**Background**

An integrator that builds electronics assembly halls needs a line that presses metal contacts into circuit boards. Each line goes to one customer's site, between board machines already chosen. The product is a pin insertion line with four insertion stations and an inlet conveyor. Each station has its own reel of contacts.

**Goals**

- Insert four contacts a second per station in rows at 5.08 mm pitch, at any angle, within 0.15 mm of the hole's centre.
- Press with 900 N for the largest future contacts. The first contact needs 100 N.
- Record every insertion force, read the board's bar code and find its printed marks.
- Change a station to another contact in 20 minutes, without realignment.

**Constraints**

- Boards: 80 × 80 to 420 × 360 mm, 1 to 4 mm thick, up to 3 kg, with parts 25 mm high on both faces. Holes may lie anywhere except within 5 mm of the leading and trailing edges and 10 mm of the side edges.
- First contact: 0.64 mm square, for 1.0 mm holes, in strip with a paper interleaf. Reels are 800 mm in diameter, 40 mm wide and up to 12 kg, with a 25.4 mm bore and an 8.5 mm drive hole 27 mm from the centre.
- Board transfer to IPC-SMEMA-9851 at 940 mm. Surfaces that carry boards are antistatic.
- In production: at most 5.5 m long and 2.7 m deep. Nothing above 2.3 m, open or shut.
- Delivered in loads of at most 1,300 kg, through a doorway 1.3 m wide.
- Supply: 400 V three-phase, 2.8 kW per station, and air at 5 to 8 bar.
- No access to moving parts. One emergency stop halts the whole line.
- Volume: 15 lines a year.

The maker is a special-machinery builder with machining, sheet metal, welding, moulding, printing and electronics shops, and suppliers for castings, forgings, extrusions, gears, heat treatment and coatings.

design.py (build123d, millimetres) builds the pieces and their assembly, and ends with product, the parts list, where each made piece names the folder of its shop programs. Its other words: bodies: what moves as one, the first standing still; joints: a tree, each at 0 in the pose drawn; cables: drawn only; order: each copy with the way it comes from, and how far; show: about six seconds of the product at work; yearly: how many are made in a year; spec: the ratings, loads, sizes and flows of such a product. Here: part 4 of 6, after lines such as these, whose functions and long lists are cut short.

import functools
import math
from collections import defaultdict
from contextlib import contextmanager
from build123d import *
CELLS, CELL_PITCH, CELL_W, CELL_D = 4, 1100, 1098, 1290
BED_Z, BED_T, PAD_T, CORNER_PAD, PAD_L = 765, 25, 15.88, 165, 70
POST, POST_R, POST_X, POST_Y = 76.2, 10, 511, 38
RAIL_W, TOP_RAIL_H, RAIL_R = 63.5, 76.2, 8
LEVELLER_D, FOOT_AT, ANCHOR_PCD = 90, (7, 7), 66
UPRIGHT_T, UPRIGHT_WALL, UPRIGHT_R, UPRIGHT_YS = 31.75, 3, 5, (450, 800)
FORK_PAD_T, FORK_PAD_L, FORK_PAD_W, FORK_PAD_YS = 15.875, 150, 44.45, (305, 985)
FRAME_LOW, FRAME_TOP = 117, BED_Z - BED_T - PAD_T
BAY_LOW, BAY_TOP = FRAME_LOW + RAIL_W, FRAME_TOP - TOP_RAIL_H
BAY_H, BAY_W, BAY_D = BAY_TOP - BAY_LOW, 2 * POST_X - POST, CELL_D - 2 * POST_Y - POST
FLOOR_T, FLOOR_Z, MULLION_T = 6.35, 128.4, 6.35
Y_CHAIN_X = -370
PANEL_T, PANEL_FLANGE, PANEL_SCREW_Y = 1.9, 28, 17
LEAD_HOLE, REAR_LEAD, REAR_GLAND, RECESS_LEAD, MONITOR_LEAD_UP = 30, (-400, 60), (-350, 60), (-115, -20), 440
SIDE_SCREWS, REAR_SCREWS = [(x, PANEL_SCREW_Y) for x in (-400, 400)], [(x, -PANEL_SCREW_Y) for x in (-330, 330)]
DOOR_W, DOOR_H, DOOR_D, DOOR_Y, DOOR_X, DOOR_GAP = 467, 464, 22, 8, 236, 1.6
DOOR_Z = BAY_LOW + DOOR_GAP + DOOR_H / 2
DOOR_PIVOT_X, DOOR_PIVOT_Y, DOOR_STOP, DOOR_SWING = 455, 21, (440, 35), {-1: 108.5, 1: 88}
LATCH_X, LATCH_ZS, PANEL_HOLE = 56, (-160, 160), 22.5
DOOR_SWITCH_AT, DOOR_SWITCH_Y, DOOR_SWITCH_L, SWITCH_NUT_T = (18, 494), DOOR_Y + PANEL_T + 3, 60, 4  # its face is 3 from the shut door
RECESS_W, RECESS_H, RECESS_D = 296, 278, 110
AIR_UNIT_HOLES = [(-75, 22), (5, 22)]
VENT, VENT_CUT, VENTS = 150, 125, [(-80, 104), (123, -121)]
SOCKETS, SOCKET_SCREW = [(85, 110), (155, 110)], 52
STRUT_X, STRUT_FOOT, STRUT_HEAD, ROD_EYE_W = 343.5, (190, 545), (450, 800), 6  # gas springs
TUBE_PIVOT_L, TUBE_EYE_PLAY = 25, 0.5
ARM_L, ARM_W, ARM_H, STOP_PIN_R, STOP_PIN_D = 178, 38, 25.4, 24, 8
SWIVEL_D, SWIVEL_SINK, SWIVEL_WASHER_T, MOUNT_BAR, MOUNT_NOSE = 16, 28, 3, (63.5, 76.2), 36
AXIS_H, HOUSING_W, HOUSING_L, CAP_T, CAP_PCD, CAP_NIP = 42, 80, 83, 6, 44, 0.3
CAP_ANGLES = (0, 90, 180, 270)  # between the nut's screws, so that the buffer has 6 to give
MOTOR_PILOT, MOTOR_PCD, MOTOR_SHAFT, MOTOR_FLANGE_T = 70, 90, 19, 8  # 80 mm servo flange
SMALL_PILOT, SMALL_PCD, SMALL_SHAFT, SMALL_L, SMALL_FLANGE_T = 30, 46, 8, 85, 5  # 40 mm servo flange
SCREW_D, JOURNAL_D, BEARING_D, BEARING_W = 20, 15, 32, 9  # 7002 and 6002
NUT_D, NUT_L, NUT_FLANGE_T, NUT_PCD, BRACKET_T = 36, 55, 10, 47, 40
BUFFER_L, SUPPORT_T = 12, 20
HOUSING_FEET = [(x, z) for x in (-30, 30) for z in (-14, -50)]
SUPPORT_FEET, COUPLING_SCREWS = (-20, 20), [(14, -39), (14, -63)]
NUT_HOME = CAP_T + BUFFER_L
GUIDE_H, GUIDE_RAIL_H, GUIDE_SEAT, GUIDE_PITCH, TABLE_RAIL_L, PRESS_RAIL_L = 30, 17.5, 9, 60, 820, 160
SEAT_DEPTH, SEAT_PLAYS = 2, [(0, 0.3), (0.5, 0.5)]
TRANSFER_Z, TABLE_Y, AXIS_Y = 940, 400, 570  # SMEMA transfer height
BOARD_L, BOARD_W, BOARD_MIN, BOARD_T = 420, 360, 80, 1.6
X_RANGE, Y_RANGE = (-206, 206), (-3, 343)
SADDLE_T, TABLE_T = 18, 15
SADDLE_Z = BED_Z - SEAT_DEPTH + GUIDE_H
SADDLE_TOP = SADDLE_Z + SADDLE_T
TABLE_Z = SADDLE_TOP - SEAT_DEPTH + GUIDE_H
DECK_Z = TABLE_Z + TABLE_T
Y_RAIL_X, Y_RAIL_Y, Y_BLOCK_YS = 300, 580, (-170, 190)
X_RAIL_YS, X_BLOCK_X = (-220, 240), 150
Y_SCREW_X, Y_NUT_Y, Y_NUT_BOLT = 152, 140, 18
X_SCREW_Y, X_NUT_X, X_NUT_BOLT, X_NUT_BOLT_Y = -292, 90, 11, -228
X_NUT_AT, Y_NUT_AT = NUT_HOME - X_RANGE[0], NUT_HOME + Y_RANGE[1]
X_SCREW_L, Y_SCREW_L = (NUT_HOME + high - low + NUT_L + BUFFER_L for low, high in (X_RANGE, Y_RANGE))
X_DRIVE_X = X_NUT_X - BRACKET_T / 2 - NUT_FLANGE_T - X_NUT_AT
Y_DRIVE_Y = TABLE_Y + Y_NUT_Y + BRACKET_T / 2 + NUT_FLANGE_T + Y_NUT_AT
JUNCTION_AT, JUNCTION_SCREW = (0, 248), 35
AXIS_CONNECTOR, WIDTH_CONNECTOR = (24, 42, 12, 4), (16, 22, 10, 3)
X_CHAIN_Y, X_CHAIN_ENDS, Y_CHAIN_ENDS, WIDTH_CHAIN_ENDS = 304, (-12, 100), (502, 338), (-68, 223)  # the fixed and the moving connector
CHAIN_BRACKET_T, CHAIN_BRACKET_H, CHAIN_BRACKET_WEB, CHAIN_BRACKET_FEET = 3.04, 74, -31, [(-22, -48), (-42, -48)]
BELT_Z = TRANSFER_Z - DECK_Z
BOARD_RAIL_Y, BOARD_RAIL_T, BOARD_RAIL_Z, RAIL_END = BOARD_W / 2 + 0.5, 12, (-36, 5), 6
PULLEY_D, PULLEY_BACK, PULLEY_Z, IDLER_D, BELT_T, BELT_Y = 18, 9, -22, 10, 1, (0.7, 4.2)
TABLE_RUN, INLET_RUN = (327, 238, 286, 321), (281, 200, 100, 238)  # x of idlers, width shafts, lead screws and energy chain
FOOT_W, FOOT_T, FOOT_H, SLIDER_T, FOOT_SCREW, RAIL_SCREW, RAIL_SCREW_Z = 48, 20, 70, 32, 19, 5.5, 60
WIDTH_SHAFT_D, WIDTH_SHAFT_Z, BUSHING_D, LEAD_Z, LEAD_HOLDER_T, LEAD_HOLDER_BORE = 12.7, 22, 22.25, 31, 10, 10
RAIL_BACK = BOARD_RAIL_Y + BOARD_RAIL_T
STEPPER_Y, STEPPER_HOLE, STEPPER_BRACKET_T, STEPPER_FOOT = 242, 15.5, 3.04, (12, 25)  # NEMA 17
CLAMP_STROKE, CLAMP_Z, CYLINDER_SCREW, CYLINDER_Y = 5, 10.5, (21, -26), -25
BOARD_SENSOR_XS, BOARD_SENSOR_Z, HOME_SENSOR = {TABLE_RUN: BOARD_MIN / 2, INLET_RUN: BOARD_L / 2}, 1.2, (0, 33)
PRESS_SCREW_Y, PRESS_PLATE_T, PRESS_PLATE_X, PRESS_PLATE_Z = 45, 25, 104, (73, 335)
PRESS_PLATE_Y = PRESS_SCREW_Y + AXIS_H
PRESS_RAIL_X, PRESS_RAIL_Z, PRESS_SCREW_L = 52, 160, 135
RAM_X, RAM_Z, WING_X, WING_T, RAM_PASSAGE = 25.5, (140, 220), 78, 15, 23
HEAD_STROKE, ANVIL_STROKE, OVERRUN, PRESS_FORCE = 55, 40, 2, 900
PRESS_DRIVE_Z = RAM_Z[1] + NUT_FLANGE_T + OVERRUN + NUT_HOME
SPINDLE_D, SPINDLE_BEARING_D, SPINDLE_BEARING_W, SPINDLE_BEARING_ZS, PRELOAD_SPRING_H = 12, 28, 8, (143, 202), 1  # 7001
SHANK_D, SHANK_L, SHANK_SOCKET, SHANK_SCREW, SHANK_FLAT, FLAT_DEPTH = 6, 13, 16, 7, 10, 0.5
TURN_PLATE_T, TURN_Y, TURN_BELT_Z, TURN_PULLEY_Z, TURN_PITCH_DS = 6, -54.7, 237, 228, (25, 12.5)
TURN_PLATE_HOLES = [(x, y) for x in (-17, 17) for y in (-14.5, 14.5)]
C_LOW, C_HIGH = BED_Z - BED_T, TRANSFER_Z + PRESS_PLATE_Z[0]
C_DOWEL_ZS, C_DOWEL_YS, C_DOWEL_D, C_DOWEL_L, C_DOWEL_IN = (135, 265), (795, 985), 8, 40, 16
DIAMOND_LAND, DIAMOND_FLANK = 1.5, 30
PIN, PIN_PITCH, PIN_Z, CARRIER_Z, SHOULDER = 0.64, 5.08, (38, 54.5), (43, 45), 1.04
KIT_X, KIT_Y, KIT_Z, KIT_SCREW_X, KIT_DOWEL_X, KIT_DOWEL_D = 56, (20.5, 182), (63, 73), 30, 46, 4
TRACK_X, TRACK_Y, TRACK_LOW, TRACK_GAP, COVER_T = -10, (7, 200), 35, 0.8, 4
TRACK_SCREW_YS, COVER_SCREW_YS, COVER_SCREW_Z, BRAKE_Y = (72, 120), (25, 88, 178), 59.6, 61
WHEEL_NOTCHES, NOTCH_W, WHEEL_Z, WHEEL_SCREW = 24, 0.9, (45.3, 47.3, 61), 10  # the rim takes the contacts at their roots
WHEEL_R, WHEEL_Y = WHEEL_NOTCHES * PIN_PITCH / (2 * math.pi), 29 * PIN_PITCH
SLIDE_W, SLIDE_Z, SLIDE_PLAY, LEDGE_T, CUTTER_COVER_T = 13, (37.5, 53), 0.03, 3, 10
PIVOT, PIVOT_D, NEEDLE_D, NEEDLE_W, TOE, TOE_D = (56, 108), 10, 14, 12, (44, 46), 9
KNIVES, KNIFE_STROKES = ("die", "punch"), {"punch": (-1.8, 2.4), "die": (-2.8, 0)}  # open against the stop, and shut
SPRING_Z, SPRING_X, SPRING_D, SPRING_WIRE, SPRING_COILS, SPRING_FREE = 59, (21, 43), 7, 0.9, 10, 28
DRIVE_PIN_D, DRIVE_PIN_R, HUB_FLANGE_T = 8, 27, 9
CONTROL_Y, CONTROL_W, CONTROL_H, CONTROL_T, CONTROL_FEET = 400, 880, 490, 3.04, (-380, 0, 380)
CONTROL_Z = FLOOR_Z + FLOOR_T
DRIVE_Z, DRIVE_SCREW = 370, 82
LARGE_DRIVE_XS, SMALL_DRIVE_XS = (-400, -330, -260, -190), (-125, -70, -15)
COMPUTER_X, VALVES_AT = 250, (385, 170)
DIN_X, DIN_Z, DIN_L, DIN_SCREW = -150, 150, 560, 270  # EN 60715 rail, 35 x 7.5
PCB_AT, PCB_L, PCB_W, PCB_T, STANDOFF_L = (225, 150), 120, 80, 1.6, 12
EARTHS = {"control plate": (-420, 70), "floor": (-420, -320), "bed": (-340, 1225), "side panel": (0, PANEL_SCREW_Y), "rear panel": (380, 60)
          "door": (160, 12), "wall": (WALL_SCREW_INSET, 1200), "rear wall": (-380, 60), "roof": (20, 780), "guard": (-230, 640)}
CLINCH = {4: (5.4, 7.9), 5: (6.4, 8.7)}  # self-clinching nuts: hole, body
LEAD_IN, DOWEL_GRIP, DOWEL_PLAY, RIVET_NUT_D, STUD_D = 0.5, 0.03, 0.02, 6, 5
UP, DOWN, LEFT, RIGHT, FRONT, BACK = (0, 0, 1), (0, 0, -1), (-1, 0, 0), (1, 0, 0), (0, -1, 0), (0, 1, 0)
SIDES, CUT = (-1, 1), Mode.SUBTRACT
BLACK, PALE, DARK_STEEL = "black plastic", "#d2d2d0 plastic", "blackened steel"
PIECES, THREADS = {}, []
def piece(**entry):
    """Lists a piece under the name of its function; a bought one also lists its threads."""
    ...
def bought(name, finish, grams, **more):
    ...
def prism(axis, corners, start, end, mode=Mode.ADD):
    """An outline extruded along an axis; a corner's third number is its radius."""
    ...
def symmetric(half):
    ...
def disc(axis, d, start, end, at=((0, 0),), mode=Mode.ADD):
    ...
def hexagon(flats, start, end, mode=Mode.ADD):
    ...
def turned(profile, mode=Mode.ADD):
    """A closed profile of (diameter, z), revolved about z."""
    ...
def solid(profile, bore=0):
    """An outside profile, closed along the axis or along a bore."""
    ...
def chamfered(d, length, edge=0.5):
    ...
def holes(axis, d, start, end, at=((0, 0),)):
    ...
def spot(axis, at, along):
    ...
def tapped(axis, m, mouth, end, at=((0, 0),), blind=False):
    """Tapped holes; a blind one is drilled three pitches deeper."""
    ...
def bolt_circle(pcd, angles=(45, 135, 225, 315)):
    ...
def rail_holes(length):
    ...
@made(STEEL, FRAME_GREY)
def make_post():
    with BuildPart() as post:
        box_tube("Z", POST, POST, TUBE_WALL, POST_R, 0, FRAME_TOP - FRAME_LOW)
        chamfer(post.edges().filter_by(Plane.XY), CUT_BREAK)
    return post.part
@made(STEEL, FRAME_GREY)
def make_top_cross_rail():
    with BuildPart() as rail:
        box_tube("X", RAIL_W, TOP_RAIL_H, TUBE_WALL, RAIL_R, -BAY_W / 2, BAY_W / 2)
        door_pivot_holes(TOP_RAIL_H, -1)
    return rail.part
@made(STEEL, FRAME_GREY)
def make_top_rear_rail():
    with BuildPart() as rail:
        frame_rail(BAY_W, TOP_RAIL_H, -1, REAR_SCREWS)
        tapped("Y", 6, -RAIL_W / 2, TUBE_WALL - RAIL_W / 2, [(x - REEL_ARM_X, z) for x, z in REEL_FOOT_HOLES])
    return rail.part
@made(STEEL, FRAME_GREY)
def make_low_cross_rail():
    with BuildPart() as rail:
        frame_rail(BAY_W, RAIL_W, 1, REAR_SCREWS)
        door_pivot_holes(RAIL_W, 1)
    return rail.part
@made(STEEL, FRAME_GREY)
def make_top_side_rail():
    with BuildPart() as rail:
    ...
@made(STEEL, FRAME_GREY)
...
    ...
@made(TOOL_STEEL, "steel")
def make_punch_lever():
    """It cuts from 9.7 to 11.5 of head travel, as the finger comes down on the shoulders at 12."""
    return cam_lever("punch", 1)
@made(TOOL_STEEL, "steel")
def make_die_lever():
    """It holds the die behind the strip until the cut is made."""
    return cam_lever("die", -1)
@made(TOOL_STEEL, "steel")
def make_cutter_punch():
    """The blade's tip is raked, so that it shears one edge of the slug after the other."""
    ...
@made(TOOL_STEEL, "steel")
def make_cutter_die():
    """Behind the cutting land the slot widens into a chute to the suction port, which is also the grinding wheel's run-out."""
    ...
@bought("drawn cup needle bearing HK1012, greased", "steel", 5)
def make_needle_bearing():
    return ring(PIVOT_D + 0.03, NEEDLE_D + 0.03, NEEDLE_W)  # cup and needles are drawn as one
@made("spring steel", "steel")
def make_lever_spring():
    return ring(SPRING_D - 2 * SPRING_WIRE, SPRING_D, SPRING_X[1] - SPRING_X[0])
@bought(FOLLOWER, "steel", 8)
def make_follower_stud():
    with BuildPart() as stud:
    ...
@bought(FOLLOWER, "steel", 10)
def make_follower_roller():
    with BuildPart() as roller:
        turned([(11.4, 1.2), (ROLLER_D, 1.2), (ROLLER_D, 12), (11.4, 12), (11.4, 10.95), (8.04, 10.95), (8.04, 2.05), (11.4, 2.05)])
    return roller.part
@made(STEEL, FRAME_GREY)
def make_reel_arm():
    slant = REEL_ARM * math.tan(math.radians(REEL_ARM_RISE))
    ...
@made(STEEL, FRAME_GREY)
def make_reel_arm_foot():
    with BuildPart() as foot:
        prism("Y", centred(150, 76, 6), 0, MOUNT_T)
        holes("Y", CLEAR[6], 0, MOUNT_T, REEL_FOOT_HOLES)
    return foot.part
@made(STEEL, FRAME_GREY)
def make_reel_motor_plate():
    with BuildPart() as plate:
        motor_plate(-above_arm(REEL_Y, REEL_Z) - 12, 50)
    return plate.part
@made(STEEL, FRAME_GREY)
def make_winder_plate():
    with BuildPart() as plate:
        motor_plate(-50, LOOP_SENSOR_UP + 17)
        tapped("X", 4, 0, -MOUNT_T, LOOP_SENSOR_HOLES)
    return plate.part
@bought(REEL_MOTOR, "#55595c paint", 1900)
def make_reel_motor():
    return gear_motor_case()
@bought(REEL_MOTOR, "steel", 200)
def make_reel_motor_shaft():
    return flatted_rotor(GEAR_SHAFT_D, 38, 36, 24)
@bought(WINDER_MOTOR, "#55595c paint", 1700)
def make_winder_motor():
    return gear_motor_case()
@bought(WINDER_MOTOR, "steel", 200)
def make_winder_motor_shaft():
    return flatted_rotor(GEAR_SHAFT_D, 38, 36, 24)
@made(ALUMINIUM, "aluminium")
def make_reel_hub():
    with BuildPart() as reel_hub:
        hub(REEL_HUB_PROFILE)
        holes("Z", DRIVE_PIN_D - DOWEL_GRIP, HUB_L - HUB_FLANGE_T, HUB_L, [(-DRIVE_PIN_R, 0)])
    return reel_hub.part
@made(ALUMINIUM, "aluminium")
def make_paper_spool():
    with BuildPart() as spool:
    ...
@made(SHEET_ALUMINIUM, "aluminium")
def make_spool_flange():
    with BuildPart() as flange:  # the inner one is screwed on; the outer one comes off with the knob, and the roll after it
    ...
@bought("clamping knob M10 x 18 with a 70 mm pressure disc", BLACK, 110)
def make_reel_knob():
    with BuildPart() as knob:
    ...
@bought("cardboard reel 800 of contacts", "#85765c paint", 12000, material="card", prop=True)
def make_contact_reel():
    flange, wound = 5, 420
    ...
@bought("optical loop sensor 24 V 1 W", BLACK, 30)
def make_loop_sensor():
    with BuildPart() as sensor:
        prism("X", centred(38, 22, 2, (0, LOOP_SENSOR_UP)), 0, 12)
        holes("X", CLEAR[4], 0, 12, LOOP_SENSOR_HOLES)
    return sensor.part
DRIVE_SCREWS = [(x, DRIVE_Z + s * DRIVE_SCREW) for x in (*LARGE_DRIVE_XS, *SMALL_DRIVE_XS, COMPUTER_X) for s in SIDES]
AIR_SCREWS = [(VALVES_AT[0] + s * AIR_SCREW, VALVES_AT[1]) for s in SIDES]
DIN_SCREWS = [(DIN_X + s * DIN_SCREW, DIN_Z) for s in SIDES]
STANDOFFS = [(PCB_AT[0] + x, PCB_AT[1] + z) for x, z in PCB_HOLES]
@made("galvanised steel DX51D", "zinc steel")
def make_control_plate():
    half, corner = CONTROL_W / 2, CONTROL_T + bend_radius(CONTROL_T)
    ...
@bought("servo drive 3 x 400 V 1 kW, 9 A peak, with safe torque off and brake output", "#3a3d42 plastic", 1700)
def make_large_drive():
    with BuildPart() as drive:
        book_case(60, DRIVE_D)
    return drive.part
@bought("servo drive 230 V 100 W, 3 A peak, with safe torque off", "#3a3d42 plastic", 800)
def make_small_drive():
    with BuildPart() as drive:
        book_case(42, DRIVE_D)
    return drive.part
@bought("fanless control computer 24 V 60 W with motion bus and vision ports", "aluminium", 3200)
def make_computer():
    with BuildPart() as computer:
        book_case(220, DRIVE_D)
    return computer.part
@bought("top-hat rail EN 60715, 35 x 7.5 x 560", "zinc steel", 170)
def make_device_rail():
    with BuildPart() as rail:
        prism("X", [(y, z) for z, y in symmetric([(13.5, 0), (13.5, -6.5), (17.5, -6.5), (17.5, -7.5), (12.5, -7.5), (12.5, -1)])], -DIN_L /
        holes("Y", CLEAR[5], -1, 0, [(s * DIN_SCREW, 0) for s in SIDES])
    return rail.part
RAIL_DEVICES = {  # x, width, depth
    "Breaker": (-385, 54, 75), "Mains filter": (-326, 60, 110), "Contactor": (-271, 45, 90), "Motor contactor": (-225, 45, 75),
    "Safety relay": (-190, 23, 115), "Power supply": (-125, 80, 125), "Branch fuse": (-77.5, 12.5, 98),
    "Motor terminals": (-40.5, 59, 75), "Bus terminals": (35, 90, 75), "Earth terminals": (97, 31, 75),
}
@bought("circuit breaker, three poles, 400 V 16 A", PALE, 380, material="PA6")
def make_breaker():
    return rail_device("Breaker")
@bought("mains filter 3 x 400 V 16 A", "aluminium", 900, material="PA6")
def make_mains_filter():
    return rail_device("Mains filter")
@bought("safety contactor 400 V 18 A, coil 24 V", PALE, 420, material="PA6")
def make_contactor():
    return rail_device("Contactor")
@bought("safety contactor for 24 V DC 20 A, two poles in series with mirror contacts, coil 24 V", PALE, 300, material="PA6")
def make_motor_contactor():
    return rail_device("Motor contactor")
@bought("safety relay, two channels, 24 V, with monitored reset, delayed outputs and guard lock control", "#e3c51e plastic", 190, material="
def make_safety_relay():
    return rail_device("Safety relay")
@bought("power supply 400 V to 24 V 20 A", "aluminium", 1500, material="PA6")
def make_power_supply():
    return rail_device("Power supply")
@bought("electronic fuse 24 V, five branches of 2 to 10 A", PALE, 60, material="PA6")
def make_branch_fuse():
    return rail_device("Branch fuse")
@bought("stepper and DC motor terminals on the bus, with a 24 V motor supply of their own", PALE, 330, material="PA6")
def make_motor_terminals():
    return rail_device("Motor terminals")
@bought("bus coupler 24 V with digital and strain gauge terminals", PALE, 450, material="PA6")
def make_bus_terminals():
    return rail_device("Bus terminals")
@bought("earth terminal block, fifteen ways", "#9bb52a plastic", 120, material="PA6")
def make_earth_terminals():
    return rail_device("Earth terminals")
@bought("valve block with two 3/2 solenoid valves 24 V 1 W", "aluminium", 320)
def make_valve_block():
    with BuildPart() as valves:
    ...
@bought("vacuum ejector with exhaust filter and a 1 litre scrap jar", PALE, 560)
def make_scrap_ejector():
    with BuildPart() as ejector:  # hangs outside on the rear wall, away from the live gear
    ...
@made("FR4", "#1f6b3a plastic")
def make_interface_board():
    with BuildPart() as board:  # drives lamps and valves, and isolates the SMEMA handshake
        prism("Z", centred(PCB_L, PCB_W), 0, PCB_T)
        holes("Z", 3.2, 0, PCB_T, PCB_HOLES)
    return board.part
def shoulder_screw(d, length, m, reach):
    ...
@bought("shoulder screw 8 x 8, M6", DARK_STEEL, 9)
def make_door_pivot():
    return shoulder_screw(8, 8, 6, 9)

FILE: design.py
@bought("shoulder screw 8 x 6, M6 x 6", DARK_STEEL, 9)
def make_rod_pivot():
    return shoulder_screw(8, ROD_EYE_W, 6, 6)


@bought("shoulder screw 8 x 25, M6", DARK_STEEL, 16)
def make_tube_pivot():
    return shoulder_screw(8, TUBE_PIVOT_L, 6, 9)


@bought("shoulder screw 16 x 60, M12", DARK_STEEL, 145)
def make_swivel_pivot():
    return shoulder_screw(SWIVEL_D, 60, 12, 18)


@piece(bought="NYLON M8")
def make_door_washer():
    return ring(8.4, 16, DOOR_GAP)


@piece(bought="NYLON M16")
def make_swivel_washer():
    return ring(17, 30, SWIVEL_WASHER_T)


@piece(bought="DIN137 M16")
def make_wave_washer():
    return ring(17, 30, 0.5)


FOOT_WASHER_T = 3


@piece(bought="ISO7089 M16")
def make_foot_washer():
    return ring(17, 30, FOOT_WASHER_T)


def hexagon_nut(m, flats, height):
    with BuildPart() as nut:
        hexagon(flats, 0, height)
        holes("Z", m, 0, height)
    return nut.part


@piece(bought="ISO4032 M16")
def make_foot_nut():
    return hexagon_nut(16, 24, 14.8)


@piece(bought="ISO4032 M6")
def make_follower_nut():
    return hexagon_nut(6, 10, 5.2)


@piece(bought="ISO4032 M4")
def make_sensor_nut():
    return hexagon_nut(4, 7, 3.2)


@piece(bought="ISO4032 M5")
def make_earth_nut():
    return hexagon_nut(STUD_D, 8, 4.7)  # the ring lug and toothed washer under it are left off


@piece(bought="STUD M5x8")
def make_earth_stud():
    with BuildPart() as stud:
        turned(solid([(STUD_D, 0), (STUD_D, 7.4), (3.8, 8)]))
    return stud.part


def clinch_nut(m):
    shank, body = CLINCH[m]
    with BuildPart() as nut:
        turned(solid([(shank, -0.9), (shank, 0), (body, 0), (body, 2)], m))
    return nut.part


@piece(bought="CLINCH M4")
def make_small_clinch_nut():
    return clinch_nut(4)


@piece(bought="CLINCH M5")
def make_clinch_nut():
    return clinch_nut(5)


@bought("knurled blind rivet nut M4 with a flush head", "zinc steel", 1)
def make_rivet_nut():
    with BuildPart() as nut:  # its bulge behind the wall is left off
        disc("Z", RIVET_NUT_D + 0.04, 0, -8)
        tapped("Z", 4, 0, -8)
    return nut.part


def dowel(d, length):
    with BuildPart() as pin:
        turned(solid([(0.8 * d, 0), (d, 0.1 * d), (d, length - 0.1 * d), (0.8 * d, length)]))
    return pin.part


@piece(bought="ISO2338 4x16")
def make_kit_dowel():
    return dowel(KIT_DOWEL_D, 16)


@piece(bought="ISO2338 4x24")
def make_saddle_dowel():
    return dowel(KIT_DOWEL_D, 24)


@piece(bought="ISO2338 8x40")
def make_frame_dowel():
    return dowel(C_DOWEL_D, C_DOWEL_L)


@bought("hardened diamond locating pin 8 x 40 with a round press shank", "steel", 14)
def make_diamond_pin():
    """Its two lands locate along x; along y it takes up 0.1 of error in the distance between the holes. Its shank is ground to m6, like a dowel."""
    r, nose, relieved = C_DOWEL_D / 2, C_DOWEL_D - DOWEL_PLAY, C_DOWEL_IN + 1
    ridge = DIAMOND_LAND / 2 + r * math.tan(math.radians(DIAMOND_FLANK))
    with BuildPart() as pin:
        turned(solid([(nose - 2, 0), (nose, 2), (nose, relieved), (C_DOWEL_D, relieved + 1), *chamfered(C_DOWEL_D, C_DOWEL_L)[2:]]))
        for s in SIDES:
            prism("Z", [(0, s * ridge), *symmetric([(r, s * DIAMOND_LAND / 2), (r, s * C_DOWEL_D)])], 0, relieved, CUT)
    return pin.part


@piece(bought="ISO2338 8x24")
def make_drive_pin():
    return dowel(DRIVE_PIN_D, 24)


@bought("hardened and ground dowel pin ISO 8734, 10 x 36", "steel", 22)
def make_lever_pin():
    return dowel(PIVOT_D, 36)


@bought("hardened dowel pin ISO 8734, 8 x 24", "steel", 9)
def make_stop_pin():
    return dowel(STOP_PIN_D, 24)


@piece(bought="STANDOFF M3x12")
def make_standoff():
    return ring(3, 4.2, STANDOFF_L)


# ======== How it goes together: each copy's place, body and step, and the joints between the bodies

PLACES, BODIES, LISTS, ORDER = defaultdict(list), defaultdict(list), defaultdict(list), []
HERE = Location()


def facing(way, at=(0, 0, 0), flat=None):
    """A place whose z points the given way, and whose x points toward flat."""
    return Plane(at, x_dir=flat or (BACK if way[0] else RIGHT), z_dir=way).location


def axis_of(way):
    return "X" if way[0] else "Y" if way[1] else "Z"


def rounded(vector, digits=4):
    return [round(value, digits) + 0 for value in vector]

class Bench:
    """Coordinates in which pieces are put together, and the list of steps that this adds to."""

    def __init__(self, unit, place, steps):
        self.unit, self.place, self.steps = unit, place, steps

    def at(self, place):
        return Bench(self.unit, self.place * place, self.steps)

    def name(self, word):
        return word if word == "frame" else f"{self.unit} {word}"

    def point(self, point):
        return rounded((self.place * Pos(*point)).position)

    def way(self, way):
        return rounded(((self.place * Pos(*way)).position - self.place.position).normalized(), 7)

    def copy(self, name, body, place):
        PLACES[name].append(self.place * place)
        BODIES[self.name(body)].append(f"{name}-{len(PLACES[name])}")
        return BODIES[self.name(body)][-1]

    def step(self, copies, way, travel):
        self.steps.append({"put": copies, "from": self.way(way), "travel": travel} if self.steps else {"put": copies})
        return copies

    def several(self, name, body, way, places, travel=60, **joins):
        """Copies that go in at one step; a keyword such as weld names what each is joined to."""
        copies = self.step([self.copy(name, body, place) for place in places], way, travel)
        for kind, others in joins.items():
            LISTS["joins"] += [[copy, other, kind] for copy in copies for other in ([others] if isinstance(others, str) else others)]
        return copies

    def put(self, name, body, way, place=HERE, travel=60, **joins):
        return self.several(name, body, way, [place], travel, **joins)[0]

    def pair(self, fixed, moving, way, place=HERE, travel=60):
        """The two parts of a bought unit, each as (piece, body)."""
        return self.step([self.copy(*fixed, place), self.copy(*moving, place)], way, travel)

    def belt(self, name, body, place):
        self.steps.append({"put": [self.copy(name, body, place)], "in_place": "wound"})
        return self.steps[-1]["put"][0]

    def detour(self, move):
        """The last step's way out goes on by a second straight move."""
        step = self.steps[-1]
        step["path"] = [rounded(Vector(step.pop("from")) * step.pop("travel")), rounded(Vector(self.way(move)) * Vector(move).length)]

    def screws(self, kind, m, length, body, way, level, points, then=None):
        """Screws whose heads lie at one level along the way they come from."""
        name, axis = f"{kind} screw M{m}x{length}", axis_of(way)
        standard = {"Cap": "ISO4762", "Button": "ISO7380", "Set": "ISO4026"}[kind]
        PIECES[name] = {"bought": f"{standard} M{m}x{length}", "finish": "zinc steel" if kind == "Button" else DARK_STEEL}
        self.several(name, body, way, [facing(way, spot(axis, point, level)) for point in points], length + 12)
        if then:
            self.detour(then)

    def set_screw(self, m, length, body, shaft, z):
        """On the flat of a shaft that runs along z."""
        self.screws("Set", m, length, body, RIGHT, shaft / 2 - FLAT_DEPTH + length, [(0, z)])

    def clinch_nuts(self, m, sheet, way, level, points, body="frame"):
        places = [facing(way, spot(axis_of(way), point, level)) for point in points]
        self.several("Clinch nut" if m == 5 else "Small clinch nut", body, way, places, 10, press=sheet)

    def earth_stud(self, sheet, thickness, way, level, point, body="frame"):
        """A flush-head stud that points the given way from a sheet's far face, and its nut."""
        stud = self.at(facing(way, spot(axis_of(way), point, level)))
        stud.put("Earth stud", body, DOWN, travel=15, press=sheet)
        stud.put("Earth nut", body, UP, Pos(0, 0, thickness), 15)

    def grommet(self, sheet, place, body="frame"):
        self.at(place).put("Grommet", body, UP, travel=20, snap=sheet)

    @contextmanager
    def group(self, word, way, travel=100):
        aside = Bench(self.unit, self.place, [])
        yield aside
        first = not self.steps
        self.steps.append({"group": self.name(word), "steps": aside.steps})
        self.steps.append({"put": ["@" + self.name(word)]} | ({} if first else {"from": self.way(way), "travel": travel}))

    def joint(self, kind, body, on, at=(0, 0, 0), axis=UP, stops=(), **more):
        """A joint has the name of the body that it moves."""
        LISTS["joints"].append({"name": self.name(body), "type": kind, "on": self.name(on), "moves": self.name(body), "at": self.point(at), "axis": self.way(axis), **more})
        LISTS["stops"] += [{"joint": self.name(body), "at": end, "between": list(pair)} for end, pair in zip(more.get("range", ()), stops)]

    def couple(self, follows, drive, between, **more):
        LISTS["couples"].append({"follows": self.name(follows), "drive": self.name(drive), "between": list(between), **more})

    def drive(self, joint, by, rated, peak, speed, brake=False):
        LISTS["drives"].append({"joint": self.name(joint), "by": list(by), "rated": rated, "peak": peak, "speed": speed, "brake": brake})

    def cable(self, d, finish, *corners):
        """A cable through corners (x, y, z), rounded to five diameters; a fourth word names a moving body, a fifth another radius."""
        points, bodies = [Vector(corner[:3]) for corner in corners], [(*corner, "frame")[3] for corner in corners]
        through = []
        for k, (a, b) in enumerate(zip(points, points[1:])):
            way = (b - a).normalized()
            near, far = (way * (0.98 * corner[4] if len(corner) > 4 else min(5 * d, 0.48 * (b - a).length)) for corner in corners[k:k + 2])
            for body, point in ((bodies[k], a + near if k else a), (bodies[k + 1], b - far if k + 2 < len(points) else b)):
                through.append([self.name(body), self.point(point), self.way(way)])
        LISTS["cables"].append({"d": d, "finish": finish, "through": through})


FRONT_SIDE, REAR_SIDE = Pos(0, POST_Y), Pos(0, CELL_D - POST_Y) * Rot(0, 0, 180)
FLANKS = [Pos(s * POST_X, CELL_D / 2) * Rot(0, 0, 90 * s) for s in SIDES]
CORNERS = [Pos(x * POST_X, CELL_D / 2 + y * (CELL_D / 2 - POST_Y)) * Rot(0, 0, 90 * k) for k, (x, y) in enumerate(((-1, -1), (1, -1), (1, 1), (-1, 1)))]


def build_base(cell):
    low, top = Pos(0, 0, FRAME_LOW + RAIL_W / 2), Pos(0, 0, FRAME_TOP - TOP_RAIL_H / 2)
    posts = cell.several("Post", "frame", UP, [corner * Pos(0, 0, FRAME_LOW) for corner in CORNERS])
    flank_posts = [[posts[0], posts[3]], posts[1:3]]
    sills = [cell.put("Low cross rail", "frame", UP, side * low, 650, weld=ends) for side, ends in ((FRONT_SIDE, posts[:2]), (REAR_SIDE, posts[2:]))]
    sills += [cell.put("Low side rail", "frame", UP, side * low, 650, weld=ends) for side, ends in zip(FLANKS, flank_posts)]
    cell.put("Cabinet floor", "frame", UP, Pos(0, CELL_D / 2, FLOOR_Z), 650, weld=sills)
    front = cell.put("Top cross rail", "frame", UP, FRONT_SIDE * top, 100, weld=posts[:2])
    rear = cell.put("Top rear rail", "frame", UP, REAR_SIDE * top, 100, weld=posts[2:])
    cell.put("Mullion", "frame", FRONT, Pos(0, DOOR_Y + DOOR_D, BAY_LOW), weld=[front, sills[0]])
    for s, side, ends, sill in zip(SIDES, FLANKS, flank_posts, sills[2:]):
        flank = cell.at(side)
        rail = flank.put("Top side rail", "frame", UP, top, 100, weld=ends)
        along = lambda ys, y, z: [Pos(s * (at - CELL_D / 2), y, z) for at in ys]
        flank.several("Upright", "frame", FRONT, along(UPRIGHT_YS, -UPRIGHT_T / 2, BAY_LOW), weld=[rail, sill])
        flank.several("Bed pad", "frame", UP, along(UPRIGHT_YS, 0, FRAME_TOP), weld=rail)
        flank.several("Fork pad", "frame", DOWN, along(FORK_PAD_YS, 0, FRAME_LOW), weld=sill)
    for side, rail in ((FRONT_SIDE, front), (REAR_SIDE, rear)):
        cell.put("Bed pad", "frame", UP, side * Pos(0, 0, FRAME_TOP), weld=rail)
    for corner, post in zip(CORNERS, posts):
        cell.put("Corner pad", "frame", UP, corner * Pos(0, 0, FRAME_TOP), weld=post)
        cell.put("Foot plate", "frame", DOWN, corner * Pos(0, 0, FRAME_LOW), weld=post)
    for name, drop in (("Foot washer", PAD_T), ("Foot nut", PAD_T + FOOT_WASHER_T)):
        cell.several(name, "frame", DOWN, [corner * facing(DOWN, (*FOOT_AT, FRAME_LOW - drop)) for corner in CORNERS])
    cell.several("Levelling foot", "frame", DOWN, [corner * Pos(*FOOT_AT) for corner in CORNERS], 80)
    cell.screws("Button", 5, 6, "frame", UP, CONTROL_Z, [(EARTHS["floor"][0], CELL_D / 2 + EARTHS["floor"][1])])
    for word, side in zip(("left", "right"), FLANKS):
        bay = cell.at(side * Pos(0, 0, BAY_LOW))
        with bay.group(f"{word} panel", BACK, 60) as panel:
            panel.earth_stud(panel.put("Side panel", "frame", UP), PANEL_T, UP, 0, EARTHS["side panel"])
        screw_panel(bay, SIDE_SCREWS, 1)


def screw_panel(bay, points, inward):
    for way, level in ((UP, PANEL_T), (DOWN, BAY_H - PANEL_T)):
        bay.screws("Button", 5, 8, "frame", way, level, points, then=(0, inward * 100, 0))


def close_base(cell):
    bay = cell.at(REAR_SIDE * Pos(0, 0, BAY_LOW))
    with bay.at(Pos(0, -0.5 - PANEL_T)).group("rear panel", FRONT) as rear:
        panel = rear.put("Rear panel", "frame", UP, Pos(0, 0.5 + PANEL_T))
        rear.earth_stud(panel, PANEL_T, BACK, 0, EARTHS["rear panel"])
        rear.grommet(panel, facing(FRONT, spot("Y", REAR_LEAD, 0)))
        rear.put("Cable gland", "frame", FRONT, facing(FRONT, spot("Y", REAR_GLAND, 0)))
        rear.put("Ring nut", "frame", BACK, facing(FRONT, spot("Y", REAR_GLAND, PANEL_T)))
    screw_panel(bay, REAR_SCREWS, -1)


def build_controls(cell):
    floor = cell.at(Pos(0, CONTROL_Y, CONTROL_Z))
    with floor.group("controls", UP, 650) as panel:
        plate = panel.put("Control plate", "frame", UP)
        panel.clinch_nuts(5, plate, BACK, CONTROL_T, DRIVE_SCREWS + AIR_SCREWS + DIN_SCREWS)
        panel.earth_stud(plate, CONTROL_T, FRONT, CONTROL_T, EARTHS["control plate"])
        panel.several("Standoff", "frame", BACK, [facing(FRONT, (x, CONTROL_T, z)) for x, z in STANDOFFS], press=plate)
        panel.put("Interface board", "frame", FRONT, facing(FRONT, (PCB_AT[0], CONTROL_T - STANDOFF_L, PCB_AT[1])))
        panel.screws("Button", 3, 8, "frame", FRONT, CONTROL_T - STANDOFF_L - PCB_T, STANDOFFS)
        rail = panel.put("Device rail", "frame", FRONT, Pos(DIN_X, 0, DIN_Z))
        panel.screws("Button", 5, 6, "frame", FRONT, -1, DIN_SCREWS)
        for name, (x, _, _) in RAIL_DEVICES.items():
            panel.put(name, "frame", FRONT, Pos(x, 0, DIN_Z), snap=rail)
        for name, xs in (("Large drive", LARGE_DRIVE_XS), ("Small drive", SMALL_DRIVE_XS), ("Computer", [COMPUTER_X])):
            panel.several(name, "frame", FRONT, [Pos(x, 0, DRIVE_Z) for x in xs])
        panel.put("Valve block", "frame", FRONT, Pos(VALVES_AT[0], 0, VALVES_AT[1]))
        panel.screws("Button", 5, 10, "frame", FRONT, -4, DRIVE_SCREWS + AIR_SCREWS)
    floor.screws("Button", 6, 10, "frame", UP, CONTROL_T, [(x, 40) for x in CONTROL_FEET])


def build_door(cell, side, word, latch_zs):
    body, pivot = f"{word} door", [(side * DOOR_PIVOT_X, DOOR_PIVOT_Y)]
    latches = {f"{word} latch {k + 1}": facing(FRONT, (side * (LATCH_X - DOOR_X), 0, z), (-side, 0, 0)) for k, z in enumerate(latch_zs)}
    switch_at = lambda y: facing(FRONT, (side * DOOR_SWITCH_AT[0], y, DOOR_SWITCH_AT[1]))
    with cell.group(f"{word} door switch", FRONT, 80) as switch:
        switch.put("Door switch", "frame", UP, switch_at(DOOR_SWITCH_Y))
        switch.put("Switch nut", "frame", BACK, switch_at(DOOR_Y + DOOR_D - SWITCH_NUT_T))
    cell.put("Switch nut", "frame", BACK, switch_at(DOOR_Y + DOOR_D + MULLION_T))
    cell.put("Door washer", "frame", UP, Pos(*pivot[0], BAY_LOW))
    number, ends = len(PLACES[body.capitalize()]), ((UP, BAY_LOW), (DOWN, BAY_TOP))
    stop = f"Post-{len(CORNERS) * number + 1}"
    for way, z in ends if side > 0 else ():  # two more shoulder screws stop the right door before its fan meets the post
        stop = cell.put("Door pivot", "frame", way, facing(way, (*DOOR_STOP, z)), 20)
    opening = cell.at(Pos(side * DOOR_X, DOOR_Y, DOOR_Z))
    with opening.group(body, FRONT, 160) as door:
        pan = door.put(body.capitalize(), body, UP)
        door.earth_stud(pan, PANEL_T, UP, -DOOR_H / 2, (side * EARTHS["door"][0], EARTHS["door"][1]), body)
        if side < 0:
            back = door.at(Pos(0, PANEL_T + RECESS_D, 0) * Rot(0, 0, 180))
            back.grommet(back.put("Air recess", body, FRONT, weld=pan), facing(FRONT, spot("Y", RECESS_LEAD, 0)), body)
            door.put("Air unit", body, FRONT, Pos(0, RECESS_D, AIR_UNIT_HOLES[0][1]), 130)
            door.screws("Button", 5, 10, body, BACK, PANEL_T + RECESS_D, AIR_UNIT_HOLES)
        else:
            socket_screws = [(x, z + s * SOCKET_SCREW) for x, z in SOCKETS for s in SIDES]
            door.clinch_nuts(4, pan, BACK, PANEL_T, socket_screws, body)
            for name, (x, z) in zip(("Outlet filter", "Filter fan"), VENTS):
                door.put(name, body, FRONT, Pos(x, 0, z), 80, snap=pan)
            door.several("Service socket", body, FRONT, [Pos(x, 0, z) for x, z in SOCKETS])
            door.screws("Button", 4, 10, body, FRONT, -5, socket_screws)
        for latch, place in latches.items():
            unit = door.pair(("Black latch housing" if side < 0 else "Grey latch housing", body), ("Latch barrel", latch), FRONT, place)
            door.put("Ring nut", body, BACK, place * Pos(0, 0, -PANEL_T))
            door.at(place).joint("hinge", latch, body, range=[0, 90], holds_by=unit)
    for way, z in ends:
        cell.put("Door pivot", "frame", way, facing(way, (*pivot[0], z)), 20)
        cell.detour((0, 150, 0))
    for latch, place in latches.items():
        opening.put("Latch cam", latch, BACK, place)  # fitted with the door open, under a screw that is left off
    cell.joint("hinge", body, "frame", (*pivot[0], DOOR_Z), (0, 0, side), [(pan, f"Mullion-{number + 1}"), (pan, stop)],
               range=[0, DOOR_SWING[side]], after={cell.name(latch): 90 for latch in latches})


def build_screw_drive(drive, axis, motor, base, carriage, nut_at, length=None):
    """Adds screw, bearings and motor to the piece that holds the nut; gives nut, buffers and motor."""
    shaft, reach = f"{carriage} screw", (length or PRESS_SCREW_L) + 40
    screw, nut = drive.step([drive.copy(f"{axis} ball screw", shaft, HERE), drive.copy(f"{axis} ball nut", carriage, Pos(0, 0, nut_at))], DOWN, reach)
    drive.screws("Cap", 6, 20, carriage, DOWN, nut_at, bolt_circle(NUT_PCD))
    far_buffers = []
    if length:  # the end bearing is pressed on while the screw's motor end is bare, and stands on the press's anvil
        with drive.group(f"{carriage} end support", UP) as end:
            support = end.put("End support", base, UP, Pos(0, 0, length))
            far_buffers.append(end.put("Buffer", base, DOWN, Pos(0, 0, length - BUFFER_L), glue=support))
        _, inner = drive.pair(("End bearing outer", base), ("End bearing inner", shaft), UP, Pos(0, 0, length + 10))
        LISTS["joins"].append([inner, screw, "press"])
    with drive.group(f"{carriage} bearing block", DOWN) as end:
        end.put("Drive housing", base, UP)
        end.pair(("Thrust pair outer", base), ("Thrust pair inner", shaft), UP, Pos(0, 0, -2 * BEARING_W))
        cap = end.put("Bearing cap", base, UP)
        end.screws("Cap", 4, 16, base, UP, CAP_T, bolt_circle(CAP_PCD, CAP_ANGLES))
        buffers = [end.put("Buffer", base, UP, Pos(0, 0, CAP_T), glue=cap), *far_buffers]
    drive.put("Lock nut", shaft, DOWN, Pos(0, 0, -2 * BEARING_W), 70)
    coupling = drive.put("Coupling", shaft, DOWN, clamp=screw)
    servo = drive.pair((motor, base), (f"{motor} rotor", shaft), DOWN, Pos(0, 0, -HOUSING_L))
    LISTS["joins"].append([coupling, servo[1], "clamp"])
    drive.screws("Cap", 4, 16, shaft, FRONT, -5, COUPLING_SCREWS, then=(0, -26, 0))
    drive.screws("Cap", 6, 20, base, DOWN, -HOUSING_L - MOTOR_FLANGE_T, bolt_circle(MOTOR_PCD))
    drive.joint("hinge", shaft, base)
    along = 1 if axis in ("Table", "Anvil") else -1
    drive.couple(shaft, carriage, (screw, nut), ratio=-along * 360 / LEADS[axis], unit=True)
    return nut, buffers, servo


def thrust(axis, torque):
    """Newtons at the nut from newton metres at the motor."""
    return round(0.9 * torque * 2000 * math.pi / LEADS[axis], -1)


def build_sensor(face, word, name, body, wall):
    """It is screwed in to its gap, and locked by its nut on the back of the wall."""
    with face.group(word, UP, 60) as sensor:
        sensor.put(name, body, UP)
        sensor.put("Sensor nut", body, DOWN, Pos(0, 0, wall), 30)


def build_board_rail(rail, word, body, run):
    wheel, clamp, on_table = f"{word} belt", f"{word} clamp", run == TABLE_RUN
    head = facing(BACK, (run[0] - PULLEY_BACK, 0, PULLEY_Z), DOWN)
    idlers = {f"{word} idler {k}": facing(BACK, (x, 0, z)) for k, (x, z) in enumerate(idler_places(run), 1)}
    rail.put("Board rail" if on_table else "Inlet rail", body, UP)
    motor = rail.pair(("Belt motor", body), ("Belt motor shaft", wheel), FRONT, head * Pos(0, 0, -BOARD_RAIL_T))
    rail.screws("Cap", 3, 12, body, BACK, -4, belt_motor_screws(run))
    pulley = rail.put("Belt pulley", wheel, BACK, head)
    rail.at(head).set_screw(3, 5, wheel, BELT_SHAFT_D, PULLEY_SCREW)
    rollers = [rail.pair(("Idler stud", body), ("Idler roller", idler), BACK, place)[1] for idler, place in idlers.items()]
    belt = rail.belt("Board belt" if on_table else "Inlet belt", body, facing(BACK, (0, BELT_Y[0], 0)))
    rail.at(head).joint("hinge", wheel, body)
    for (idler, place), roller in zip(idlers.items(), rollers):
        rail.at(place).joint("hinge", idler, body)
        rail.couple(idler, wheel, (roller, pulley), belt=belt, crossed=roller == rollers[-1])  # the snub idler runs on the belt's back
    rail.drive(wheel, motor, 0.5, 1, 1800)
    if on_table:
        cylinder = rail.pair(("Clamp cylinder", body), ("Clamp piston", clamp), FRONT)
        rail.screws("Cap", 4, 35, body, FRONT, CYLINDER_Y - 13, [(s * CYLINDER_SCREW[0], CYLINDER_SCREW[1]) for s in SIDES])
        rail.put("Clamp bar", clamp, UP, Pos(0, 0, CLAMP_Z))
        rail.screws("Cap", 4, 12, clamp, UP, CLAMP_Z + 6, CLAMP_SCREWS)
        rail.joint("slide", clamp, body, (0, CYLINDER_Y, 0), DOWN, [cylinder, cylinder], range=[0, CLAMP_STROKE])
        rail.drive(clamp, cylinder, 95, 125, 50)


def build_conveyor(deck, body, run, way, reach):
    front = Pos(0, -BOARD_RAIL_Y, BELT_Z)
    each = lambda y, z=0: [(s * run[1], y, z) for s in SIDES]
    mounts = lambda xs: [(x + u, z) for x in xs for u, z in RAIL_MOUNT_HOLES]
    foot_y, support_y, travel = -RAIL_BACK - FOOT_T / 2, RAIL_BACK + SLIDER_T + FOOT_T / 2, BOARD_W - BOARD_MIN
    lead_xs, arm_z, (_, _, link_h, link_m) = [s * run[2] for s in SIDES], BELT_Z + BOARD_RAIL_Z[1], WIDTH_CONNECTOR
    chain_screws = [[(run[3] + x, y) for x in connector_screws(WIDTH_CONNECTOR)] for y in WIDTH_CHAIN_ENDS]
    with deck.group("conveyor", way, reach) as conveyor:
        with conveyor.at(front).group("front rail", UP) as rail:
            build_board_rail(rail, "front", body, run)
            build_sensor(rail.at(facing(FRONT, (BOARD_SENSOR_XS[run], 0, BOARD_SENSOR_Z))), "board sensor", "Board sensor", body, BOARD_RAIL_T)
        holders = conveyor.several("Lead nut holder", body, FRONT, [Rot(0, 0, 180) * Pos(-x, RAIL_BACK) for x in lead_xs])
        conveyor.screws("Cap", 5, 20, body, FRONT, -RAIL_BACK - LEAD_HOLDER_T, mounts(lead_xs))
        for x, holder in zip(lead_xs, holders):
            conveyor.put("Lead screw bush", body, FRONT, facing(FRONT, (x, -RAIL_BACK - LEAD_HOLDER_T, LEAD_Z)), 20, press=holder)
        conveyor.several("Rail foot", body, FRONT, [Pos(at) for at in each(foot_y)])
        conveyor.screws("Cap", 5, 30, body, FRONT, -RAIL_BACK - FOOT_T, mounts((-run[1], run[1])))
        conveyor.several("Width shaft", body, BACK, [Pos(at) for at in each(-RAIL_BACK - FOOT_T, WIDTH_SHAFT_Z)])
        collars = conveyor.several("Stop collar", body, BACK, [facing(FRONT, at, UP) for at in each(RAIL_BACK - travel, WIDTH_SHAFT_Z)], 360)
        conveyor.screws("Set", 5, 8, body, UP, WIDTH_SHAFT_Z + WIDTH_SHAFT_D / 2 + 8, [at[:2] for at in each(RAIL_BACK - travel - 5)])
        with conveyor.group("rear rail", BACK) as rail:
            build_board_rail(rail.at(Rot(0, 0, 180) * front), "rear", "width", run)
            sliders = rail.several("Rail slider", "width", BACK, [Pos(at) for at in each(RAIL_BACK)])
            for at, slider in zip(each(RAIL_BACK + 0.1, WIDTH_SHAFT_Z), sliders):
                rail.put("Ball bushing", "width", BACK, facing(BACK, at), glue=slider)  # retaining compound: a press would take its play
            rail.screws("Cap", 5, 40, "width", BACK, RAIL_BACK + SLIDER_T, mounts((-run[1], run[1])))
            rail.several("Lead nut holder", "width", BACK, [Pos(x, RAIL_BACK) for x in lead_xs])
            rail.screws("Cap", 5, 20, "width", BACK, RAIL_BACK + LEAD_HOLDER_T, mounts(lead_xs))
            nuts = rail.several("Width nut", "width", FRONT, [facing(FRONT, (x, RAIL_BACK, LEAD_Z)) for x in lead_xs])
            rail.screws("Cap", 3, 12, "width", FRONT, RAIL_BACK - 4, [(x + u, z) for x in lead_xs for u, z in LEAD_NUT_HOLES])
            rail.put("Chain arm", "width", UP, Pos(run[3], 0, arm_z))
            rail.screws("Cap", 3, 8, "width", UP, arm_z + CHAIN_BRACKET_T, [(run[3] + x, y) for x, y in CHAIN_ARM_HOLES])
            rail.put("Width chain end", "width", DOWN, Pos(run[3], WIDTH_CHAIN_ENDS[1], arm_z - link_h / 2) * Rot(0, 0, 90))
            rail.screws("Cap", link_m, 16, "width", DOWN, arm_z - link_h, chain_screws[1])
        supports = conveyor.several("Shaft support", body, BACK, [Pos(at) for at in each(support_y)])
        for word, at in zip(("left", "right"), each(support_y - FOOT_T / 2, HOME_SENSOR[1])):
            build_sensor(conveyor.at(facing(BACK, at)), f"{word} home sensor", "Home sensor", body, FOOT_T)
        conveyor.screws("Set", 5, 10, body, DOWN, WIDTH_SHAFT_Z - WIDTH_SHAFT_D / 2 - 10, [at[:2] for at in each(foot_y) + each(support_y)])
        for word, x, nut in zip(("left", "right"), lead_xs, nuts):  # both steppers take the same steps, and each homes on its own sensor
            lead, screw = facing(FRONT, (x, STEPPER_Y, LEAD_Z)), f"{word} width screw"
            with conveyor.group(f"{word} width drive", BACK, 460) as stepper:
                stepper.put("Stepper bracket", body, UP, Pos(x, STEPPER_Y))
                motor = stepper.pair(("Width motor", body), ("Width lead screw", screw), BACK, lead, 460)
                stepper.at(lead).screws("Button", 3, 6, body, UP, STEPPER_BRACKET_T, STEPPER_HOLES)
            deck.at(lead).joint("hinge", screw, body)
            deck.couple(screw, "width", (motor[1], nut), ratio=180, unit=True)
    deck.screws("Cap", 5, 45, body, UP, FOOT_SHOULDER, foot_screws(run))
    deck.screws("Cap", 5, 10, body, UP, STEPPER_BRACKET_T, stepper_screws(run))
    deck.put("Junction box", body, UP, Pos(*JUNCTION_AT))
    deck.screws("Cap", 4, 10, body, UP, 4, JUNCTION_SCREWS, then=(0, 0, 110))
    deck.put("Width chain end", body, UP, Pos(run[3], WIDTH_CHAIN_ENDS[0], link_h / 2) * Rot(0, 0, 90), 110)
    deck.screws("Cap", link_m, 16, body, UP, link_h, chain_screws[0])
    deck.joint("slide", "width", body, (0, RAIL_BACK, WIDTH_SHAFT_Z), BACK, [(sliders[0], collars[0]), (sliders[0], supports[0])], range=[-travel, 0])
    deck.drive("width", motor, 200, 350, 20)


def build_chain_end(link, body):
    """A connector that stands on z = 0."""
    _, _, height, m = AXIS_CONNECTOR
    link.put("Axis chain end", body, UP, Pos(0, 0, height / 2))
    link.screws("Cap", m, 20, body, UP, height, [(0, y) for y in connector_screws(AXIS_CONNECTOR)])


def build_chain_bracket(foot, body):
    foot.put("Chain bracket", body, UP)
    foot.screws("Cap", 5, 12, body, UP, CHAIN_BRACKET_T, CHAIN_BRACKET_FEET)
    build_chain_end(foot.at(Pos(0, 0, CHAIN_BRACKET_H)), body)


def build_table(bed):
    y_rail_z, x_rail_z = BED_Z - SEAT_DEPTH, SADDLE_TOP - SEAT_DEPTH
    with bed.at(Plane((Y_SCREW_X, Y_DRIVE_Y, C_LOW - AXIS_H), x_dir=RIGHT, z_dir=FRONT).location).group("Y drive", FRONT, 150) as drive:
        drive.put("Saddle nut bracket", "table Y", UP, Pos(0, 0, Y_NUT_AT + NUT_FLANGE_T))
        nut, buffers, servo = build_screw_drive(drive, "Saddle", "Table motor", "frame", "table Y", Y_NUT_AT, Y_SCREW_L)
    bed.screws("Cap", 6, 35, "frame", UP, BED_Z, [(Y_SCREW_X + x, Y_DRIVE_Y - z) for x, z in drive_feet(Y_SCREW_L)])
    bed.joint("slide", "table Y", "frame", (0, TABLE_Y, SADDLE_Z), BACK, [(nut, buffers[1]), (nut, buffers[0])], range=list(Y_RANGE))
    bed.drive("table Y", servo, thrust("Saddle", 2.4), thrust("Saddle", 7.2), 600)
    bed.several("Table guide rail", "frame", UP, [Pos(s * Y_RAIL_X, Y_RAIL_Y, y_rail_z) * Rot(0, 0, 90) for s in SIDES])
    bed.screws("Cap", 5, 20, "frame", UP, y_rail_z + GUIDE_SEAT, [(s * Y_RAIL_X, Y_RAIL_Y + y) for s in SIDES for y in rail_holes(TABLE_RAIL_L)])
    build_chain_end(bed.at(Pos(Y_CHAIN_X, TABLE_Y + Y_CHAIN_ENDS[0], BED_Z) * Rot(0, 0, 90)), "frame")

    centre = bed.at(Pos(0, TABLE_Y))
    centre.put("Slot cover", "table Y", UP, Pos(Y_SCREW_X, Y_NUT_Y, SADDLE_Z))
    with centre.group("cross table", FRONT, 520) as saddle:
        carriage = saddle.put("Saddle", "table Y", UP, Pos(0, 0, SADDLE_Z))
        saddle.several("Saddle dowel", "table Y", DOWN, [Pos(*at, SADDLE_Z - 8) for at in SADDLE_DOWELS], 30, press=carriage)
        saddle.several("Guide block", "table Y", DOWN, [Pos(s * Y_RAIL_X, y, y_rail_z) * Rot(0, 0, 90) for s in SIDES for y in Y_BLOCK_YS])
        saddle.screws("Cap", 5, 20, "table Y", UP, SADDLE_Z + TABLE_T, SADDLE_BLOCK_SCREWS)
        saddle.several("Table guide rail", "table Y", UP, [Pos(0, y, x_rail_z) for y in X_RAIL_YS])
        saddle.screws("Cap", 5, 20, "table Y", UP, x_rail_z + GUIDE_SEAT, [(x, y) for y in X_RAIL_YS for x in rail_holes(TABLE_RAIL_L)])
        with saddle.group("table plate", RIGHT, 720) as table:
            plate = table.put("Table plate", "table X", UP, Pos(0, 0, DECK_Z))
            table.several("Guide block", "table X", DOWN, [Pos(s * X_BLOCK_X, y, x_rail_z) for s in SIDES for y in X_RAIL_YS])
            table.screws("Cap", 5, 20, "table X", UP, DECK_Z, TABLE_BLOCK_SCREWS)
        with saddle.at(Plane((X_DRIVE_X, X_SCREW_Y, SADDLE_TOP + AXIS_H), x_dir=FRONT, z_dir=RIGHT).location).group("X drive", FRONT) as drive:
            drive.put("Table nut bracket", "table X", UP, Pos(0, 0, X_NUT_AT + NUT_FLANGE_T))
            nut, buffers, servo = build_screw_drive(drive, "Table", "Table motor", "table Y", "table X", X_NUT_AT, X_SCREW_L)
        saddle.screws("Cap", 6, 30, "table Y", DOWN, SADDLE_Z, [(X_DRIVE_X + z, X_SCREW_Y + x) for x, z in drive_feet(X_SCREW_L)])
        saddle.screws("Cap", 8, 40, "table X", UP, SADDLE_TOP + AXIS_H + 30, TABLE_NUT_BOLTS)
    centre.screws("Cap", 8, 35, "table Y", UP, SADDLE_TOP, SADDLE_NUT_BOLTS)
    build_chain_bracket(centre.at(Pos(Y_CHAIN_X, Y_CHAIN_ENDS[1], SADDLE_TOP) * Rot(0, 0, 90)), "table Y")
    build_chain_end(centre.at(Pos(X_CHAIN_ENDS[0], X_CHAIN_Y, SADDLE_TOP)), "table Y")
    build_chain_bracket(centre.at(Pos(X_CHAIN_ENDS[1], X_CHAIN_Y, DECK_Z)), "table X")
    centre.joint("slide", "table X", "table Y", (0, 0, TABLE_Z), RIGHT, [(nut, buffer) for buffer in buffers], range=list(X_RANGE))
    centre.drive("table X", servo, thrust("Table", 2.4), thrust("Table", 7.2), 600)
    LISTS["tools"].append({"on": plate, "at": centre.point((0, 0, TRANSFER_Z)), "payload_kg": 3})


def build_press(press, word, turn):
    """Gives the ram, the pair that ends its return stroke, and its servo."""
    low, top = RAM_Z
    upright = lambda z: [facing(FRONT, (s * PRESS_RAIL_X, PRESS_RAIL_Y, z), UP) for s in SIDES]
    press.put("Press plate", "frame", UP, Pos(0, PRESS_PLATE_Y))
    press.several("Press guide rail", "frame", FRONT, upright(PRESS_RAIL_Z))
    press.screws("Cap", 5, 20, "frame", FRONT, PRESS_RAIL_Y - GUIDE_SEAT, [(s * PRESS_RAIL_X, PRESS_RAIL_Z + z) for s in SIDES for z in rail_holes(PRESS_RAIL_L)])
    press.several("Guide block", word, UP, upright(RAM_MID), 200)
    with press.group(f"{word} ram", FRONT) as slide:
        ram = slide.put("Ram", word, UP)
        slide.put("Preload washer", word, UP, Pos(0, 0, SPINDLE_BEARING_ZS[0] - PRELOAD_SPRING_H), 100)
        with slide.group(f"{word} spindle", UP, 110) as cartridge:
            spindle = cartridge.put("Spindle", turn, UP)
            for z, way in zip(SPINDLE_BEARING_ZS, (DOWN, UP)):
                if way == UP:
                    cartridge.put("Bearing spacer", word, UP, Pos(0, 0, SPINDLE_BEARING_ZS[0] + SPINDLE_BEARING_W), 100)
                _, inner = cartridge.pair(("Spindle bearing outer", word), ("Spindle bearing inner", turn), way, Pos(0, 0, z))
                LISTS["joins"].append([inner, spindle, "press"])
        slide.put("Load cell", word, UP, Pos(0, 0, SPINDLE_BEARING_ZS[1] + SPINDLE_BEARING_W))
        slide.put("Turn plate", word, UP, Pos(0, 0, top))
        slide.screws("Cap", 4, 16, word, UP, top + TURN_PLATE_T, TURN_PLATE_HOLES)
        motor, rotor = slide.at(Pos(0, TURN_Y)), f"{turn} motor"
        small_servo = motor.pair(("Small servo", word), ("Small servo rotor", rotor), DOWN, Pos(0, 0, top))
        slide.screws("Cap", 4, 10, word, DOWN, top - SMALL_FLANGE_T, TURN_MOTOR_HOLES)
        pulleys = []
        for shaft, name, body in ((slide, "Spindle pulley", turn), (motor, "Motor pulley", rotor)):
            pulleys.append(shaft.put(name, body, UP, Pos(0, 0, TURN_PULLEY_Z)))
            shaft.set_screw(4, 5, body, SMALL_SHAFT, TURN_PULLEY_Z + 4.5)
        belt = slide.belt("Turn belt", word, Pos(0, 0, TURN_BELT_Z) * Rot(0, 0, -90))
        drive = slide.at(Pos(0, PRESS_SCREW_Y, PRESS_DRIVE_Z) * Rot(0, 180, 0))
        nut, buffers, servo = build_screw_drive(drive, word.capitalize(), f"{word.capitalize()} motor", "frame", word, NUT_HOME + OVERRUN)
    press.screws("Cap", 5, 20, word, FRONT, WING_Y - WING_T, WING_SCREWS)
    press.screws("Cap", 6, 35, "frame", BACK, PRESS_PLATE_Y + PRESS_PLATE_T, [(x, PRESS_DRIVE_Z - z) for x, z in HOUSING_FEET])
    press.joint("hinge", turn, word, (0, 0, low), range=[-180, 180])
    press.joint("hinge", rotor, word, (0, TURN_Y, top))
    press.couple(rotor, turn, pulleys[::-1], belt=belt)
    press.drive(turn, small_servo, 0.6, 1.8, 9000)
    return ram, (nut, buffers[0]), servo


def build_cutter(kit, rollers):
    front, arm = -WAY_Y - CUTTER_COVER_T, PIVOT[1] - TOE[1]
    with kit.group("cutter", FRONT) as cutter:
        housing = cutter.put("Cutter housing", "frame", UP)
        cutter.several("Lever pin", "frame", FRONT, [facing(BACK, spot("Y", at, front + 0.5)) for at in PIVOTS], press=housing)
        for knife, side, roller in zip(KNIVES, SIDES, rollers):
            lever, outward, pivot = f"{knife} lever", (side, 0, 0), (side * PIVOT[0], 0, PIVOT[1])
            ends, (opened, shut) = [(side * x, 0, SPRING_Z) for x in SPRING_X], KNIFE_STROKES[knife]
            slide = cutter.put(f"Cutter {knife}", knife, FRONT)
            with cutter.group(lever, FRONT) as cam:
                groove = cam.put(lever.capitalize(), lever, UP, Pos(pivot))
                cam.put("Needle bearing", lever, FRONT, Pos(pivot) * facing(BACK, (0, -NEEDLE_W / 2, 0)), press=groove)
            spring = cutter.put("Lever spring", "frame", FRONT, facing(outward, ends[0]))
            kit.joint("hinge", lever, "frame", pivot, (0, side, 0), range=[round(math.degrees(stroke / arm), 2) for stroke in (opened, shut)])
            kit.joint("slide", knife, "frame", (side * TOE[0], 0, TOE[1]), (-side, 0, 0), [(slide, housing)], range=[opened, shut])
            LISTS["followers"].append({"joint": kit.name(lever), "between": [groove, roller], "pushed": True})
            kit.couple(knife, lever, (slide, groove), ratio=round(math.radians(arm), 3))
            LISTS["springs"].append({"copy": spring, "from": ["frame", kit.point(ends[0])], "to": [kit.name(lever), kit.point(ends[1])]})
        cutter.put("Cutter cover", "frame", FRONT, Pos(0, -WAY_Y))
        cutter.screws("Cap", 4, 16, "frame", FRONT, front, STOP_SCREWS)
    kit.screws("Cap", 5, 45, "frame", FRONT, front, CUTTER_SCREWS)

def build_kit(head, rollers):
    """Gives the buffer that ends the head's stroke."""
    with head.group("kit", DOWN) as kit:
        body = kit.put("Kit body", "frame", UP)
        kit.several("Kit dowel", "frame", UP, [Pos(s * KIT_DOWEL_X, KIT_SEAT_Y, KIT_Z[0] + 1) for s in SIDES], press=body)
        kit.several("Kit dowel", "frame", FRONT, [facing(BACK, spot("Y", at, KIT_Y[0] - 7)) for at in CUTTER_DOWELS], press=body)
        buffer = kit.put("Buffer", "frame", UP, Pos(0, PRESS_SCREW_Y, KIT_Z[1]), glue=body)
        feeder = kit.at(Pos(WHEEL_R, WHEEL_Y) * Rot(0, 0, 45))
        servo = feeder.pair(("Small servo", "frame"), ("Small servo rotor", "feed"), UP, facing(DOWN, (0, 0, KIT_Z[1]), FRONT))
        kit.screws("Cap", 4, 10, "frame", UP, KIT_Z[1] + SMALL_FLANGE_T, FEED_MOTOR_HOLES)
        wheel = feeder.put("Star wheel", "feed", DOWN, Pos(0, 0, WHEEL_Z[0]) * Rot(0, 0, -90))
        feeder.at(Rot(0, 0, -90)).set_screw(4, 5, "feed", SMALL_SHAFT, WHEEL_Z[0] + WHEEL_SCREW)
        kit.put("Track cover", "frame", LEFT, Pos(TRACK_GAP / 2, 0))
        strip = kit.put("Contact strip", "strip", LEFT)
        kit.put("Strip track", "frame", LEFT)
        kit.screws("Cap", 4, 16, "frame", UP, KIT_Z[1], TRACK_SCREWS)
        kit.screws("Cap", 3, 12, "frame", RIGHT, TRACK_GAP / 2 + COVER_T, COVER_SCREWS)
        kit.put("Strip brake", "frame", RIGHT, facing(RIGHT, (PIN / 2, BRAKE_Y, sum(CARRIER_Z) / 2)))
        build_cutter(kit, rollers)
    head.screws("Cap", 8, 20, "frame", DOWN, KIT_Z[0], [(s * KIT_SCREW_X, KIT_SEAT_Y) for s in SIDES])
    step = 360 / WHEEL_NOTCHES
    head.joint("hinge", "feed", "frame", (WHEEL_R, WHEEL_Y, WHEEL_Z[0]), range=[-29 * step, step])
    head.joint("slide", "strip", "frame", (0, WHEEL_Y, WHEEL_Z[0]), BACK, range=[-PIN_PITCH, WHEEL_Y], comes_out=True)
    head.couple("strip", "feed", (strip, wheel), ratio=-PIN_PITCH / step)
    head.drive("feed", servo, 0.32, 0.95, 1800)
    return buffer
